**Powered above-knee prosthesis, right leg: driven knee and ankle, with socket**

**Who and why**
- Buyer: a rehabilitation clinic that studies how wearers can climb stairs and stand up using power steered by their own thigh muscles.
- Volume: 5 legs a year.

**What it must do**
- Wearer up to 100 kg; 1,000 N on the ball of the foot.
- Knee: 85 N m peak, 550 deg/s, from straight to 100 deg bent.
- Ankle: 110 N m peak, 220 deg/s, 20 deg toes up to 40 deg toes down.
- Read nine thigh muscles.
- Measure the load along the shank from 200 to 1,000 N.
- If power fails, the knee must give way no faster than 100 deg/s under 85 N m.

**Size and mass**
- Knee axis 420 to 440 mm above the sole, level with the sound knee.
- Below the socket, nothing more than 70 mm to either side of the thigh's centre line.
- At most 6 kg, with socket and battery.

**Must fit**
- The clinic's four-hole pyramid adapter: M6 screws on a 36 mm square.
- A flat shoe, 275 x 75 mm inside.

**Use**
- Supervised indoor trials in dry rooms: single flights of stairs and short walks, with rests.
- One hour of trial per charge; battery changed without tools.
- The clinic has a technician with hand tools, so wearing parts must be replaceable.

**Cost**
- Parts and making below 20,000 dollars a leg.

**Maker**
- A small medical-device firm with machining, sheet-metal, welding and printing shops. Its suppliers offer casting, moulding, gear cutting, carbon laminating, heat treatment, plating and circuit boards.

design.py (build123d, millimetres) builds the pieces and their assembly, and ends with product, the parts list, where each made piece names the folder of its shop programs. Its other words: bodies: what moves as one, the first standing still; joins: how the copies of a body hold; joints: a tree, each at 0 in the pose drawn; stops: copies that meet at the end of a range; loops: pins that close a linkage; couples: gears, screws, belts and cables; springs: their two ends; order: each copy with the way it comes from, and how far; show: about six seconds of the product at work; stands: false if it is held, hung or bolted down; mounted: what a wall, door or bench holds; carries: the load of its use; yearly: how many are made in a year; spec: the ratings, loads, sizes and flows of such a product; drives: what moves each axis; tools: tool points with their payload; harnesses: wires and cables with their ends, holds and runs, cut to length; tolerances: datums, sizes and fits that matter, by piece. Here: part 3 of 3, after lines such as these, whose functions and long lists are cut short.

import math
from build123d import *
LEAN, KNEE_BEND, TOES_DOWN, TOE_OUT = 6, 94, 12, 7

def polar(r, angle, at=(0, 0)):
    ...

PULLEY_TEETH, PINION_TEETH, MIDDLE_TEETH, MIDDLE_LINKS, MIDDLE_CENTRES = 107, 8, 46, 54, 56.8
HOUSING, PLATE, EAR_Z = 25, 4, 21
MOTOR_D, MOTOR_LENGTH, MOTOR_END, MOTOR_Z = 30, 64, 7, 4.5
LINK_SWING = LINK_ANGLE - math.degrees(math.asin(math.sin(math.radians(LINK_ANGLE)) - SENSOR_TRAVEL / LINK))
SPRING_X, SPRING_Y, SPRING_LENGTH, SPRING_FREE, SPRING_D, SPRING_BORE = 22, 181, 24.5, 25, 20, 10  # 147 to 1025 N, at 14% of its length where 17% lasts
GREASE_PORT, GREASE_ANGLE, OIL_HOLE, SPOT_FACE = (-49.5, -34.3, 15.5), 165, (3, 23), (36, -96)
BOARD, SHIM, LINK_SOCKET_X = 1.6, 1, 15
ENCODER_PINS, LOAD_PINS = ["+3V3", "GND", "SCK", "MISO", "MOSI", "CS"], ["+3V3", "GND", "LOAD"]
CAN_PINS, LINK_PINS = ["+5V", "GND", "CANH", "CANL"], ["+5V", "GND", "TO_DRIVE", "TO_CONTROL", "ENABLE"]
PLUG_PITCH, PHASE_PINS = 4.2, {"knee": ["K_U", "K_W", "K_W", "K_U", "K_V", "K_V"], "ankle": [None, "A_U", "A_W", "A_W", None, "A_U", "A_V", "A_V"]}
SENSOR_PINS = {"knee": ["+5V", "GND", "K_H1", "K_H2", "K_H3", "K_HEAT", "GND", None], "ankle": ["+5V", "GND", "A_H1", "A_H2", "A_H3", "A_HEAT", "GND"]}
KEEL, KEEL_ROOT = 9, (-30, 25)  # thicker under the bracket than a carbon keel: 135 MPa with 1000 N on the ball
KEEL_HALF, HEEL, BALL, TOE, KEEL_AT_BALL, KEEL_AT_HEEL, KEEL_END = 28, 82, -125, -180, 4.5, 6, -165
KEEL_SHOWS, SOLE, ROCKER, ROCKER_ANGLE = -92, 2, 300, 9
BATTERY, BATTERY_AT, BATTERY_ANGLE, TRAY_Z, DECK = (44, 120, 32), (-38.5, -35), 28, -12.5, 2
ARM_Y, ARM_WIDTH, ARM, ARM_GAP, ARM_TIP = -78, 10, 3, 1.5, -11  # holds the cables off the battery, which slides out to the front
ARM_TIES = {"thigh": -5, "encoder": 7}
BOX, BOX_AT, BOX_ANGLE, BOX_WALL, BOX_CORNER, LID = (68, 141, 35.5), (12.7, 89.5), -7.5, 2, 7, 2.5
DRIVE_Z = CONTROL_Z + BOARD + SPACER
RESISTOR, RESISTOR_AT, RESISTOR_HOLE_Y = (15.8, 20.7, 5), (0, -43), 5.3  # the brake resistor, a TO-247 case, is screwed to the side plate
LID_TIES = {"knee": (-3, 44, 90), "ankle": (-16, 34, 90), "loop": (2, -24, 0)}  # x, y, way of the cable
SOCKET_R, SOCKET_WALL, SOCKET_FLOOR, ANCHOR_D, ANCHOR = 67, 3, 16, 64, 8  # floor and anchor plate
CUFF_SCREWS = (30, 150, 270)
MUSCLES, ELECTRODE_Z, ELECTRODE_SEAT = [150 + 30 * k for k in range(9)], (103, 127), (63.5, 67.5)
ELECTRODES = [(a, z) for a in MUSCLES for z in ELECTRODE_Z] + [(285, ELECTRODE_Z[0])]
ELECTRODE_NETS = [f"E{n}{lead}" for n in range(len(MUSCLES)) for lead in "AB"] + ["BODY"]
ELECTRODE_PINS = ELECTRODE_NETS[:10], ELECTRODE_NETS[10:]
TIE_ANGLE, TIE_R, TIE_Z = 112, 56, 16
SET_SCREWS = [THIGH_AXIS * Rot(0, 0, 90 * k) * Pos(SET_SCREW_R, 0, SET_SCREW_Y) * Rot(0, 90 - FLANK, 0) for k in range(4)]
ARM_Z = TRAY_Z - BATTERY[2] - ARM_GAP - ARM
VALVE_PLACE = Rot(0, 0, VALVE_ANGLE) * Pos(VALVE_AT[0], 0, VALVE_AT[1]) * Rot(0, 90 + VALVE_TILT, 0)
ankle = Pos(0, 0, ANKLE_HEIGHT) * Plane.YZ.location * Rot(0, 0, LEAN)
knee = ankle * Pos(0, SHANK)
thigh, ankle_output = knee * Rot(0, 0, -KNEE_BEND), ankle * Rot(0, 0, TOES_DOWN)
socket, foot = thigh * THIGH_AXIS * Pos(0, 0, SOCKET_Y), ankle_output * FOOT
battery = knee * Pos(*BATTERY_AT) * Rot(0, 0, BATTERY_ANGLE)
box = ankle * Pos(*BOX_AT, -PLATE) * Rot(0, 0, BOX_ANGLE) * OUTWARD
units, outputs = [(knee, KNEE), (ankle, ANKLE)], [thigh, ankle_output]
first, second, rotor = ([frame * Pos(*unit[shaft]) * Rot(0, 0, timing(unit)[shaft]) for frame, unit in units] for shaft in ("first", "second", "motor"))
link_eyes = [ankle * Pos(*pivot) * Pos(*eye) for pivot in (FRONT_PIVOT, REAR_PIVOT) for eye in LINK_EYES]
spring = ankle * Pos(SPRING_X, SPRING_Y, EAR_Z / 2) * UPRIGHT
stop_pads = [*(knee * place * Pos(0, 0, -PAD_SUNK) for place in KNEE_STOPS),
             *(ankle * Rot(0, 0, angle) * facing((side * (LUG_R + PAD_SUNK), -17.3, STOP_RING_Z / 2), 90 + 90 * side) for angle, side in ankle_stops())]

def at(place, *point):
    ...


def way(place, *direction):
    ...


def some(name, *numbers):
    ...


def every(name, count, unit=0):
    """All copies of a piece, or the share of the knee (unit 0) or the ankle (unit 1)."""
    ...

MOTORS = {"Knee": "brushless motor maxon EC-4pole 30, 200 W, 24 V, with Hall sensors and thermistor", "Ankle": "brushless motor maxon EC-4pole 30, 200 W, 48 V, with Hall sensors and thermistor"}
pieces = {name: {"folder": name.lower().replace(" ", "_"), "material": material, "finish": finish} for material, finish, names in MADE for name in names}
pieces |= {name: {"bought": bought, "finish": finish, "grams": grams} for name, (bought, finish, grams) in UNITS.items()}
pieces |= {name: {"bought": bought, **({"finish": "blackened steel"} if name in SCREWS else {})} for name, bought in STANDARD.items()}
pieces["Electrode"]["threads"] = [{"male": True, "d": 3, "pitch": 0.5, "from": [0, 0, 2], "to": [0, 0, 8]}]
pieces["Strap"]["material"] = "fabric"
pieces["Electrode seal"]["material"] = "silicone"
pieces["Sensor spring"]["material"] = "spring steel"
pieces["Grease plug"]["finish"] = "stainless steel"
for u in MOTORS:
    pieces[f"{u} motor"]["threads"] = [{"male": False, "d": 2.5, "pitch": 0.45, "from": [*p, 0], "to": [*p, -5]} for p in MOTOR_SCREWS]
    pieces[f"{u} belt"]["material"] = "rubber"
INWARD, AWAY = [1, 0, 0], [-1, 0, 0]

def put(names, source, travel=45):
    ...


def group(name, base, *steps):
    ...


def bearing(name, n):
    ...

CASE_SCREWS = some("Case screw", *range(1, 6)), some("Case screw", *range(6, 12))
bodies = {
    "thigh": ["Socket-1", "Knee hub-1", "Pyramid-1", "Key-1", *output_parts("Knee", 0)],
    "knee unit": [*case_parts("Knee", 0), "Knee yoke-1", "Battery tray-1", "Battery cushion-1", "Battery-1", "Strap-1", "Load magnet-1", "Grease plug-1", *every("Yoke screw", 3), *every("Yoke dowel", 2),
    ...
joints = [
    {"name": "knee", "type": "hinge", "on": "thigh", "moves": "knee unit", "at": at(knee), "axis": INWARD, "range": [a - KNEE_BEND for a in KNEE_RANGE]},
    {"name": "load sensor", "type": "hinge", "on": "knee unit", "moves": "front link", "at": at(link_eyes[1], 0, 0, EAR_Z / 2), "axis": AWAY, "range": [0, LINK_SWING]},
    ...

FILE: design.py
joins = [
    ["Ankle shaft-1", "Foot bracket-1", "press"], ["Joint outer ring-1", "Knee yoke-1", "press"],
    ["Foot cover-1", "Keel-1", "glue"], ["Sole-1", "Keel-1", "glue"], ["Gap strip-1", "Ankle housing-1", "glue"],
    ["Anchor plate-1", "Socket-1", "glue"], ["Valve seat-1", "Socket-1", "glue"],
    ["Load magnet-1", "Knee plate-1", "glue"], ["Battery cushion-1", "Battery tray-1", "glue"],
    ["Strap-1", "Battery-1", "tie"], ["Strap-1", "Battery tray-1", "tie"],  # the strap closes on itself by hook and loop
    *([pad, owner, "glue"] for k, owner in enumerate(("Knee yoke-1", "Ankle plate-1")) for pad in every("Stop pad", 2, k)),
    # Dowels are sold oversize, and are drawn at the size of their holes
    *([pin, "Knee yoke-1", "press"] for pin in every("Yoke dowel", 2)),
    *([copy, owner, "press"] for k, owner in enumerate(("Front link-1", "Rear link-1")) for name in ("Link bearing", "Link washer") for copy in every(name, 4, k))]
couples, prepare, dowel, fill, chained, gear, close = [], {}, {}, {}, {}, {}, {}

for k, (u, (frame, unit)) in enumerate(zip(MOTORS, units)):
    j, n = u.lower(), k + 1
    bodies[f"{j} second shaft"] = [f"Second shaft-{n}", f"Middle sprocket-{n}", f"Second inner ring-{n}"]
    bodies[f"{j} first shaft"] = [f"First shaft-{n}", f"Large pulley-{n}", f"First inner ring-{n}", f"Pulley inner ring-{n}"]
    bodies[f"{j} rotor"] = [f"{u} rotor-1", f"{u} pulley-1", f"Motor inner ring-{n}"]
    train = [(j, f"{j} second shaft", second[k], f"Second shaft-{n}", f"{u} sprocket-1", f"{u} output chain-1", unit["output_teeth"] / PINION_TEETH),
             (f"{j} second shaft", f"{j} first shaft", first[k], f"First shaft-{n}", f"Middle sprocket-{n}", f"{u} middle chain-1", MIDDLE_TEETH / PINION_TEETH),
             (f"{j} first shaft", f"{j} rotor", rotor[k], f"{u} pulley-1", f"Large pulley-{n}", f"{u} belt-1", PULLEY_TEETH / unit["motor_teeth"])]
    for slow, fast, place, small, large, belt, ratio in train:
        joints.append({"name": fast, "type": "hinge", "on": f"{j} unit", "moves": fast, "at": at(place), "axis": INWARD})
        couples.append({"follows": fast, "drive": slow, "between": [small, large], "belt": belt, "ratio": ratio})
    joins += [[f"{u} pulley-1", f"{u} rotor-1", "glue"], [f"Large pulley-{n}", f"First shaft-{n}", "glue"], [f"Encoder magnet-{n}", f"Magnet cup-{n}", "glue"],
              [f"Carrier rod-{n}", f"First inner carrier-{n}", "glue"], [f"Long carrier rod-{n}", f"Second inner carrier-{n}", "glue"]]
    for name, count, owner in (("Magnet cup", 1, f"{u} shaft-1"), ("Case dowel", 2, f"{u} housing-1"), ("Sprocket dowel", 4, ("Knee shaft-1", "Foot bracket-1")[k]),
                               ("Joint inner ring", 2, f"{u} shaft-1"), ("First inner ring", 1, f"First shaft-{n}"), ("Pulley inner ring", 1, f"First shaft-{n}"),
                               ("Second inner ring", 1, f"Second shaft-{n}"), ("Pinion bearing", 1, f"Second outer carrier-{n}"), ("Motor outer ring", 1, f"Motor bridge-{n}")):
        joins += [[copy, owner, "press"] for copy in every(name, count, k) if copy != "Joint inner ring-1"]  # the knee shaft slides into the yoke's bearing
    prepare[u] = [
        group(f"{j} motor", [f"{u} motor-1", f"{u} motor end-1", f"{u} rotor-1"], put(f"Motor cup-{n}", INWARD), put(every("Motor screw", 3, k), INWARD), put(f"{u} pulley-1", INWARD)),
        group(f"{j} bridge", f"Motor bridge-{n}", put(bearing("Motor", n), INWARD)),
        group(f"{j} first shaft", f"First shaft-{n}", put(f"Large pulley-{n}", INWARD), put(bearing("First", n), AWAY), put(bearing("Pulley", n), INWARD)),
        group(f"{j} second shaft", f"Second shaft-{n}", put(f"Middle sprocket-{n}", AWAY), put(bearing("Second", n), AWAY)),
        group(f"{j} housing", f"{u} housing-1", put(every("Case dowel", 2, k), AWAY),
              *(step for s in ("First", "Second") for step in (put(f"{s} outer carrier-{n}", AWAY), put(f"{s} clamp disc-{n}", INWARD), put(every(f"{s} clamp screw", 2, k), INWARD))),
              put(f"End washer-{n}", AWAY), put(f"Pinion bearing-{n}", AWAY))]
    # The sprocket is screwed tight, the dowel holes are reamed through both pieces and washed out, and the dowels are pressed flush, before a bearing or magnet goes on
    dowel[u] = [put(f"{u} sprocket-1", INWARD), put(every("Sprocket screw", 4, k), INWARD), put(every("Sprocket dowel", 4, k), INWARD)]
    fill[u] = [put(bearing("Joint", 2 * k + 2), INWARD), put(f"Magnet cup-{n}", AWAY), put(f"Encoder magnet-{n}", AWAY)]
    # The endless chains are looped round their wheels on the bench, and the three shafts go into the side plate together
    chained[u] = group(f"{j} shafts", f"@{j} second shaft", put(f"@{j} first shaft", INWARD), put(f"@{j} shaft", INWARD, 90),
                       *({"put": [f"{u} {name} chain-1"], "in_place": "wound"} for name in ("middle", "output")))
    gear[u] = [
        put([f"First inner carrier-{n}", f"Second inner carrier-{n}"], INWARD), put([f"Carrier rod-{n}", f"Long carrier rod-{n}"], INWARD),
        put(f"@{j} motor", INWARD, 100), put(every("Cup washer", 2, k), AWAY, 70), put(every("Cup screw", 2, k), AWAY, 70), put(f"@{j} shafts", INWARD, 90)]
    close[u] = [
        # With the cup set slack, the belt is looped over the small pulley and slid onto the large
        {"put": [f"{u} belt-1"], "in_place": "wound"},
        *(put(["Idler core-1", "Idler roller-1"], INWARD) for _ in unit["idlers"]), put(f"@{j} bridge", INWARD), put(every("Bridge screw", 2, k), INWARD),
        # The discs stay loose until the outer carriers have found their rods
        put(f"@{j} housing", INWARD), put(CASE_SCREWS[k], INWARD)]
couples.append({"follows": "idler", "drive": "knee first shaft", "between": ["Idler roller-1", "Large pulley-1"], "belt": "Knee belt-1", "crossed": True})

UP, ALONG_THIGH, DOWN_THIGH = way(ankle, 0, 1), way(socket, 0, 0, 1), way(socket, 0, 0, -1)
pads = [put(f"Stop pad-{n}", way(place, 0, 0, 1), 8) for n, place in enumerate(stop_pads, 1)]
order = [
    *prepare["Knee"], *prepare["Ankle"],
    group("knee shaft", "Knee shaft-1", *dowel["Knee"], put("Key-1", ALONG_THIGH), *fill["Knee"]), chained["Knee"],
    group("yoke", "Knee yoke-1", put(bearing("Joint", 1), INWARD, 60), put(every("Yoke dowel", 2), INWARD), *pads[:2]),
    group("knee unit", "Knee plate-1", put("Load magnet-1", AWAY), put("@yoke", AWAY), put(every("Yoke screw", 3), INWARD), put("Knee hub-1", way(knee, 1, 1), 80),
          *gear["Knee"], put("Hub screw-1", ALONG_THIGH), *close["Knee"], put(every("Rim screw", 2), AWAY, 70),
          put("Grease plug-1", way(knee, *polar(1, GREASE_ANGLE))), put("Encoder board-1", AWAY), put(every("Encoder screw", 2, 0), AWAY),
          put("Battery tray-1", AWAY, 60), put(every("Tray screw", 3), AWAY), put("Battery cushion-1", AWAY)),
    group("ankle shaft", "Foot bracket-1", put("Ankle shaft-1", AWAY), *dowel["Ankle"], put(bearing("Joint", 3), AWAY), *fill["Ankle"]), chained["Ankle"],
    *(group(name.lower(), f"{name}-1", *(put(some(part, n + k, n + k + 2), side) for part in ("Link bearing", "Link washer") for k, side in ((1, AWAY), (2, INWARD))))
      for name, n in (("Front link", 0), ("Rear link", 4))),
    group("socket", "Socket-1", put("Anchor plate-1", ALONG_THIGH, 250), put("Pyramid-1", DOWN_THIGH), put(every("Adapter screw", 4), DOWN_THIGH),
          *(put(f"{name}-{n + 1}", way(socket, *polar(side, a)), 20) for n, (a, z) in enumerate(ELECTRODES) for name, side in (("Electrode seal", -1), ("Electrode", -1), ("Electrode nut", 1))),
          put("EMG board-1", AWAY), put(every("Amplifier screw", 4), AWAY), put("Cuff-1", DOWN_THIGH, 180), put(["Valve seat-1", "Valve plug-1"], way(socket * VALVE_PLACE, 0, 0, 1)),
          *(put(f"Cuff screw-{n + 1}", way(socket, *polar(1, a))) for n, a in enumerate(CUFF_SCREWS))),
    {"put": ["Ankle plate-1"]}, *pads[2:], put("Bearing cap-1", AWAY), put(every("Cap screw", 4), AWAY), *gear["Ankle"], *close["Ankle"],
    put("Encoder board-2", AWAY), put(every("Encoder screw", 2, 1), AWAY),
    put("@front link", UP), put("@rear link", UP), put(["Long link pin-1", "Link pin-2"], AWAY), put("Spring shim-1", UP), put("Sensor spring-1", UP),
    put("@knee unit", UP, 80), put(some("Link pin", 1, 3), AWAY), put(every("Keeper washer", 4), AWAY, 70), put(every("Keeper screw", 4), AWAY, 70), put("Gap strip-1", INWARD),
    put(every("Load board shim", 2), AWAY), put("Load board-1", AWAY, 60), put(every("Load board screw", 2), AWAY),
    put("Battery-1", way(battery, -1, 0), 80), {"put": ["Strap-1"], "in_place": "threaded"}, put("Brake resistor-1", AWAY, 70), put("Resistor screw-1", AWAY, 70),
    put("Electronics box-1", AWAY, 60), put("Control board-1", AWAY), put(every("Board spacer", 4), AWAY), put("Drive board-1", AWAY), put(every("Board screw", 4), AWAY),
    put("Box lid-1", AWAY), put(every("Lid screw", 4), AWAY),
    *(put(name, way(foot, 0, 0, -1)) for name in ("Foot cover-1", "Keel-1", every("Foot screw", 4), "Sole-1")),
    put("@socket", ALONG_THIGH, 60), *(put(f"Alignment screw-{n + 1}", way(thigh * p, 0, 0, 1), 25) for n, p in enumerate(SET_SCREWS))]


def leg(*point):
    return at(ankle, *point)


def plug(board, ref):
    return {"board": board, "ref": ref}


def arm_tie(name):
    return {"tie": "Battery tray-1", "at": at(battery, ARM_TIES[name], ARM_Y, ARM_Z - 1.7), "along": way(battery, 0, -1)}


def lid_tie(name):
    x, y, angle = LID_TIES[name]
    return {"tie": "Box lid-1", "at": at(box, x, y, BOX[2] + LID + 3.4), "along": way(box, *polar(1, angle))}


def signal_wires(nets):
    return [[net, f"a.{n}", f"b.{n}", f"AWG28 PTFE {colour}", 0.2] for n, (net, colour) in enumerate(zip(nets, ("red", "black", "grey", "brown", "blue", "violet")), 1)]


def signal_harness(name, after, a, b, nets, runs, holds=None):
    return {"name": name, "after": after, "ends": {"a": a, "b": b}, "holds": holds or {}, "runs": runs, "wires": signal_wires(nets)}


def motor_lead(u, angle):
    frame, unit = units[list(MOTORS).index(u)]
    end = frame * Pos(*unit["motor"], MOTOR_Z - MOTOR_LENGTH + MOTOR_END / 2) * Rot(0, 0, angle)
    return {"on": f"{u} motor end-1", "by": "lead", "at": at(end, 13, 0), "out": way(end, 1, 0), "row": way(end, 0, 1)}


def motor_harness(u, ref, angle, amps, runs, ties):
    """Two wires share each phase."""
    return {"name": f"{u} motor leads", "after": "Lid screw-4", "holds": {name: lid_tie(name) for name in ties}, "runs": runs,
            "ends": {"motor": motor_lead(u, angle), "drive": plug("Drive board-1", ref)},
            "wires": [[net, f"motor.{'UVW'.index(net[-1]) + 1}", f"drive.{n}", "AWG18 silicone black", amps / 2] for n, net in enumerate(PHASE_PINS[u.lower()], 1) if net]}


def sensor_harness(u, ref, angle, run):
    """Hall sensors and thermistor, kept short and apart from the phases."""
    colours = ("red", "black", "yellow", "brown", "grey", "white", "blue")
    return {"name": f"{u} motor sensors", "after": "Board screw-4", "runs": [{"via": run, "cover": "braid"}],
            "ends": {"motor": motor_lead(u, angle), "drive": plug("Drive board-1", ref)},
            "wires": [[net, f"motor.{n}", f"drive.{n}", f"AWG28 PTFE {colour}", 0.02] for n, (net, colour) in enumerate(zip(SENSOR_PINS[u.lower()], colours), 1)]}


def coupler_half(side, mate):
    """Where the socket's wiring parts from the leg's."""
    place = socket * Rot(0, 0, 98) * Pos(SOCKET_R + 4, 0, 63) * Rot(14, 6, 0)
    return {"on": "Socket-1", "by": "JST SM 4", "at": at(place), "out": way(place, 0, 0, side), "row": way(place, 0, 1), "mates": mate}


def can_cable(a, b):
    return [{"kind": "4x0.08 screened robot cable", "d": 3, "from": a, "to": b,
             "cores": [[net, str(n), str(n), colour, 0.1] for n, (net, colour) in enumerate(zip(CAN_PINS, ("red", "black", "white", "blue")), 1)]}]


def electrode_harness(k, side):
    """A trunk taped round the socket, with a branch to each electrode; `side` is the sense in which it runs to the amplifier."""
    nets, trunk = ELECTRODE_PINS[k], sum(ELECTRODE_Z) / 2
    ends, holds, runs = {"amplifier": plug("EMG board-1", f"J{k + 1}")}, {}, []
    for net, (a, z) in sorted(((net, ELECTRODES[ELECTRODE_NETS.index(net)]) for net in nets), key=lambda entry: -side * entry[1][0]):
        stud, tape = (socket * Rot(0, 0, angle) for angle in (a, a + 20 * side))
        ends[net] = {"on": f"Electrode-{ELECTRODE_NETS.index(net) + 1}", "by": "ring M3", "at": at(stud, ELECTRODE_SEAT[1], 0, z),  # the nut is drawn without the lug under it
                     "out": way(stud, 0, side, math.copysign(1, trunk - z)), "row": way(stud, 1, 0)}
        holds[f"tape {a}"] = {"by": "tape", "on": "Socket-1", "at": at(tape, SOCKET_R + 1.5, 0, trunk), "along": way(tape, 0, side)}
        runs.append([net, 18, f"tape {a}"])
    tapes = list(holds)
    runs += [[tapes[0], 27, "amplifier"]] + [[far, round(1.04 * math.dist(holds[far]["at"], holds[near]["at"])), near] for near, far in zip(tapes, tapes[1:])]
    return {"name": f"Electrode leads {k + 1}", "after": "Amplifier screw-4", "ends": ends, "holds": holds, "runs": runs,
            "wires": [[net, f"{net}.1", f"amplifier.{n}", "AWG28 PTFE white"] for n, net in enumerate(nets, 1)]}


# Rails
#   22.2 V  battery, through the XT60 plug (the disconnect) and a 30 A blade fuse; 12 A without end, and both bridges together are held to 45 A for the 0.3 s of a push-off
#   12 V    converter on the drive board, 1 A: the six gate drivers and the brake chopper
#   5 V     converter on the drive board, 1 A: Hall sensors; by Board link the control board with its buzzer; by Thigh cable the EMG board
#   3.3 V   a regulator each on drive, control and EMG board, 0.6 A: processors, encoders, load sensor, inertial sensor, amplifiers
# Knee motor: bridge at drive board J3, by Knee motor leads; 7.5 A, 42 A peak. Hall sensors and thermistor: J6, by Knee motor sensors
# Ankle motor: bridge at drive board J2, by Ankle motor leads; 3.7 A, 42 A peak. Hall sensors and thermistor: J5, by Ankle motor sensors
# Encoders: control board J1 and J2 (SPI), by Knee encoder and Ankle encoder. Load sensor: control board J3, by Load sensor
# Electrodes: EMG board J1 and J2, by Electrode leads; its CAN bus goes by Socket lead and Thigh cable to control board J4
# Brake resistor: drive board J7, by Resistor leads; from 27 V on it takes up to 155 W that a full battery refuses
# There is no friction brake and no stop button. When ENABLE drops, the watchdog trips or the supply fails, all gate drivers shut down
#   and three transistors with their own store of charge short the knee's windings: under 85 N m the knee then yields at about 80 degrees a second
bridge = socket * Rot(0, 0, TIE_ANGLE)
harnesses = [
    electrode_harness(0, -1), electrode_harness(1, 1),
    signal_harness("Socket lead", "Cuff-1", plug("EMG board-1", "J3"), coupler_half(1, "Thigh cable.coupler"), CAN_PINS, [{"via": ["a", 20, "b"], "cover": "twisted"}]),
    signal_harness("Ankle encoder", "Control board-1", plug("Control board-1", "J2"), plug("Encoder board-2", "J1") | {"keyed": "wired pin to pin, so either end fits either socket"}, ENCODER_PINS[:-1] + ["CS_ANKLE>CS"], [["a", 38, leg(24, 5, -21), "b"]]),
    signal_harness("Load sensor", "Control board-1", plug("Control board-1", "J3"), plug("Load board-1", "J1"), LOAD_PINS, [["a", 35, "b"]]),
    signal_harness("Knee encoder", "Control board-1", plug("Control board-1", "J1"), plug("Encoder board-1", "J1"), ENCODER_PINS[:-1] + ["CS_KNEE>CS"],
                   [{"via": ["b", 100, leg(-17, 325, -52), "arm", 145, leg(24, 232, -49), leg(32, 195, -32), "a"], "cover": "braid"}], {"arm": arm_tie("encoder")}),
    signal_harness("Board link", "Board screw-4", plug("Control board-1", "J5") | {"after": "Control board-1"}, plug("Drive board-1", "J4"), LINK_PINS,
                   [["a", 24, at(box, LINK_SOCKET_X, -63, DRIVE_Z - 2), "b"]]),
    motor_harness("Knee", "J3", -115, 7.5, [{"via": ["motor", 76, leg(30, 165, -46), "knee", 72, leg(15, 103, -52), leg(2, 96, -61), "drive"], "cover": "ties"}], ["knee"]),
    motor_harness("Ankle", "J2", -15, 3.7, [
        {"via": ["motor", 80, leg(26, 166, -55), "ankle", 75, leg(27, 78, -46), "loop"], "cover": "ties"},
        {"via": ["loop", 103, leg(-8, 71, -52), leg(-10, 80, -66), leg(-8, 96, -72), leg(2, 111, -66), leg(4, 124, -60), "drive"], "cover": "ties", "dressed": True}], ["ankle", "loop"]),
    sensor_harness("Ankle", "J5", -115, ["motor", 58, "drive"]),
    sensor_harness("Knee", "J6", -90, ["motor", 70, "drive"]),
    {"name": "Resistor leads", "after": "Board screw-4", "runs": [["resistor", 30, "drive"]],
     "ends": {"resistor": {"on": "Brake resistor-1", "by": "lead", "at": at(box * Pos(*RESISTOR_AT), 0, RESISTOR_HOLE_Y - RESISTOR[1], 3.5), "out": way(box, 0, -1), "row": way(box, 1, 0)},
              "drive": plug("Drive board-1", "J7")},
     "wires": [[net, f"resistor.{n}", f"drive.{n}", "AWG22 silicone red", 2.5] for n, net in enumerate(("DUMP", "VBUS"), 1)]},
    {"name": "Thigh cable", "after": "Control board-1", "cables": can_cable("control", "coupler"),
     "ends": {"control": plug("Control board-1", "J4"), "coupler": coupler_half(-1, "Socket lead.b") | {"after": "Alignment screw-4"}},
     "holds": {"bridge": {"tie": "Socket-1", "at": at(bridge, TIE_R + 1.7, 0, TIE_Z), "along": way(bridge, 0, 0, -1), "after": "Alignment screw-4"},
               "arm": arm_tie("thigh")},
     "runs": [["coupler", 41, "bridge", 232, leg(10, 392, -62), leg(-28, 368, -56), leg(-38, 325, -52), "arm"],
              ["arm", 163, leg(-7, 238, -68), leg(-19, 221, -64), leg(-16, 209, -47), leg(5, 201, -30), leg(13, 183, -20), "control"]]},
    {"name": "Battery leads", "runs": [["battery", 64, leg(21, 196, -36), "drive"]],
     "ends": {"battery": {"on": "Battery-1", "by": "lead", "at": at(battery, -6, -BATTERY[1], TRAY_Z - BATTERY[2] / 2), "out": way(battery, 0, -1), "row": way(battery, -1, 0)},
              "drive": plug("Drive board-1", "J1")},
     "wires": [["GND", "battery.1", "drive.1", "AWG12 silicone black", 12], ["VBAT", "battery.2", "drive.2", "AWG12 silicone red", 12]]}]


def pose(bend, toes_down, seconds, load=0):
    return {"move": {"knee": bend - KNEE_BEND, "ankle": toes_down - TOES_DOWN, "load sensor": load * LINK_SWING}, "seconds": seconds}


product = {
    "name": "Powered knee and ankle prosthesis",
    "yearly": 5,
    "pieces": pieces, "bodies": bodies, "joins": joins, "joints": joints, "couples": couples, "order": order, "harnesses": harnesses,
    # Four dowels share each joint's torque without play: their holes are reamed H7 through both pieces, which are marked and stay a pair
    "tolerances": {"together": [["Knee sprocket", "Knee shaft"], ["Ankle sprocket", "Foot bracket"]]},
    "loops": [{"between": ["rear link", "ankle unit"], "at": at(link_eyes[2], 0, 0, EAR_Z / 2), "axis": INWARD}],
    "stops": [{"joint": "load sensor", "at": 0, "between": ["Rear link-1", "Ankle housing-1"]}, {"joint": "load sensor", "at": LINK_SWING, "between": ["Knee housing-1", "Ankle housing-1"]}],
    "springs": [{"copy": "Sensor spring-1", "from": ["ankle unit", at(spring)], "to": ["knee unit", at(spring, 0, 0, SPRING_LENGTH)]}],
    # At 85% efficiency. The knee reaches its speed from 23.2 V up (the pack gives 25.2 V when full); the ankle's is the controller's limit
    # Peak torque is for stairs and single hard steps. The controller folds the current back as a winding warms, and sounds the buzzer first; the ankle reaches this in sustained walking
    # At peak torque the output chains pull 2.6 and 3.6 kN, of a breaking load of 8.2 kN at least, and the middle chains 0.6 and 0.84 kN. That is above their lasting load:
    #   they are wear parts, looked at before each trial and replaced when the carriers have taken up 1%
    "drives": [{"joint": "knee", "by": ["Knee motor-1", "Knee rotor-1"], "rated": 14, "peak": 85, "speed": 550},
               {"joint": "ankle", "by": ["Ankle motor-1", "Ankle rotor-1"], "rated": 9, "peak": 110, "speed": 220}],
    "tools": [{"on": "Sole-1", "at": at(foot, -40, 0, -KEEL - SOLE), "payload_kg": 0.4}],  # the shoe that it swings; the wearer's weight stands under "carries"
    "carries": [{"on": ["Keel-1"], "newtons": 1000, "way": UP}],
    "show": [pose(92, -22, 0.5), pose(5, -10, 1.3), pose(5, 40, 0.7), pose(18, -20, 0.7, 0.9), pose(40, 20, 0.5), pose(65, -5, 0.4), pose(3, 0, 0.7), pose(92, -22, 1.1), pose(KNEE_BEND, TOES_DOWN, 0.4)],
    "stands": False, "mounted": ["Socket-1"],  # the wearer's thigh holds the socket
    "spec": {"grams": 5400, "volts": 22.2,
             "loads": [{"joint": "knee", "newton_metres": 85}, {"joint": "ankle", "newton_metres": 110},
                       {"on": "Keel-1", "newtons": 1000, "way": way(foot, 0, 0, 1), "at": at(foot, BALL, 0, -KEEL)}],
             "mates": [["Socket-1", "holes 36"]]},
}
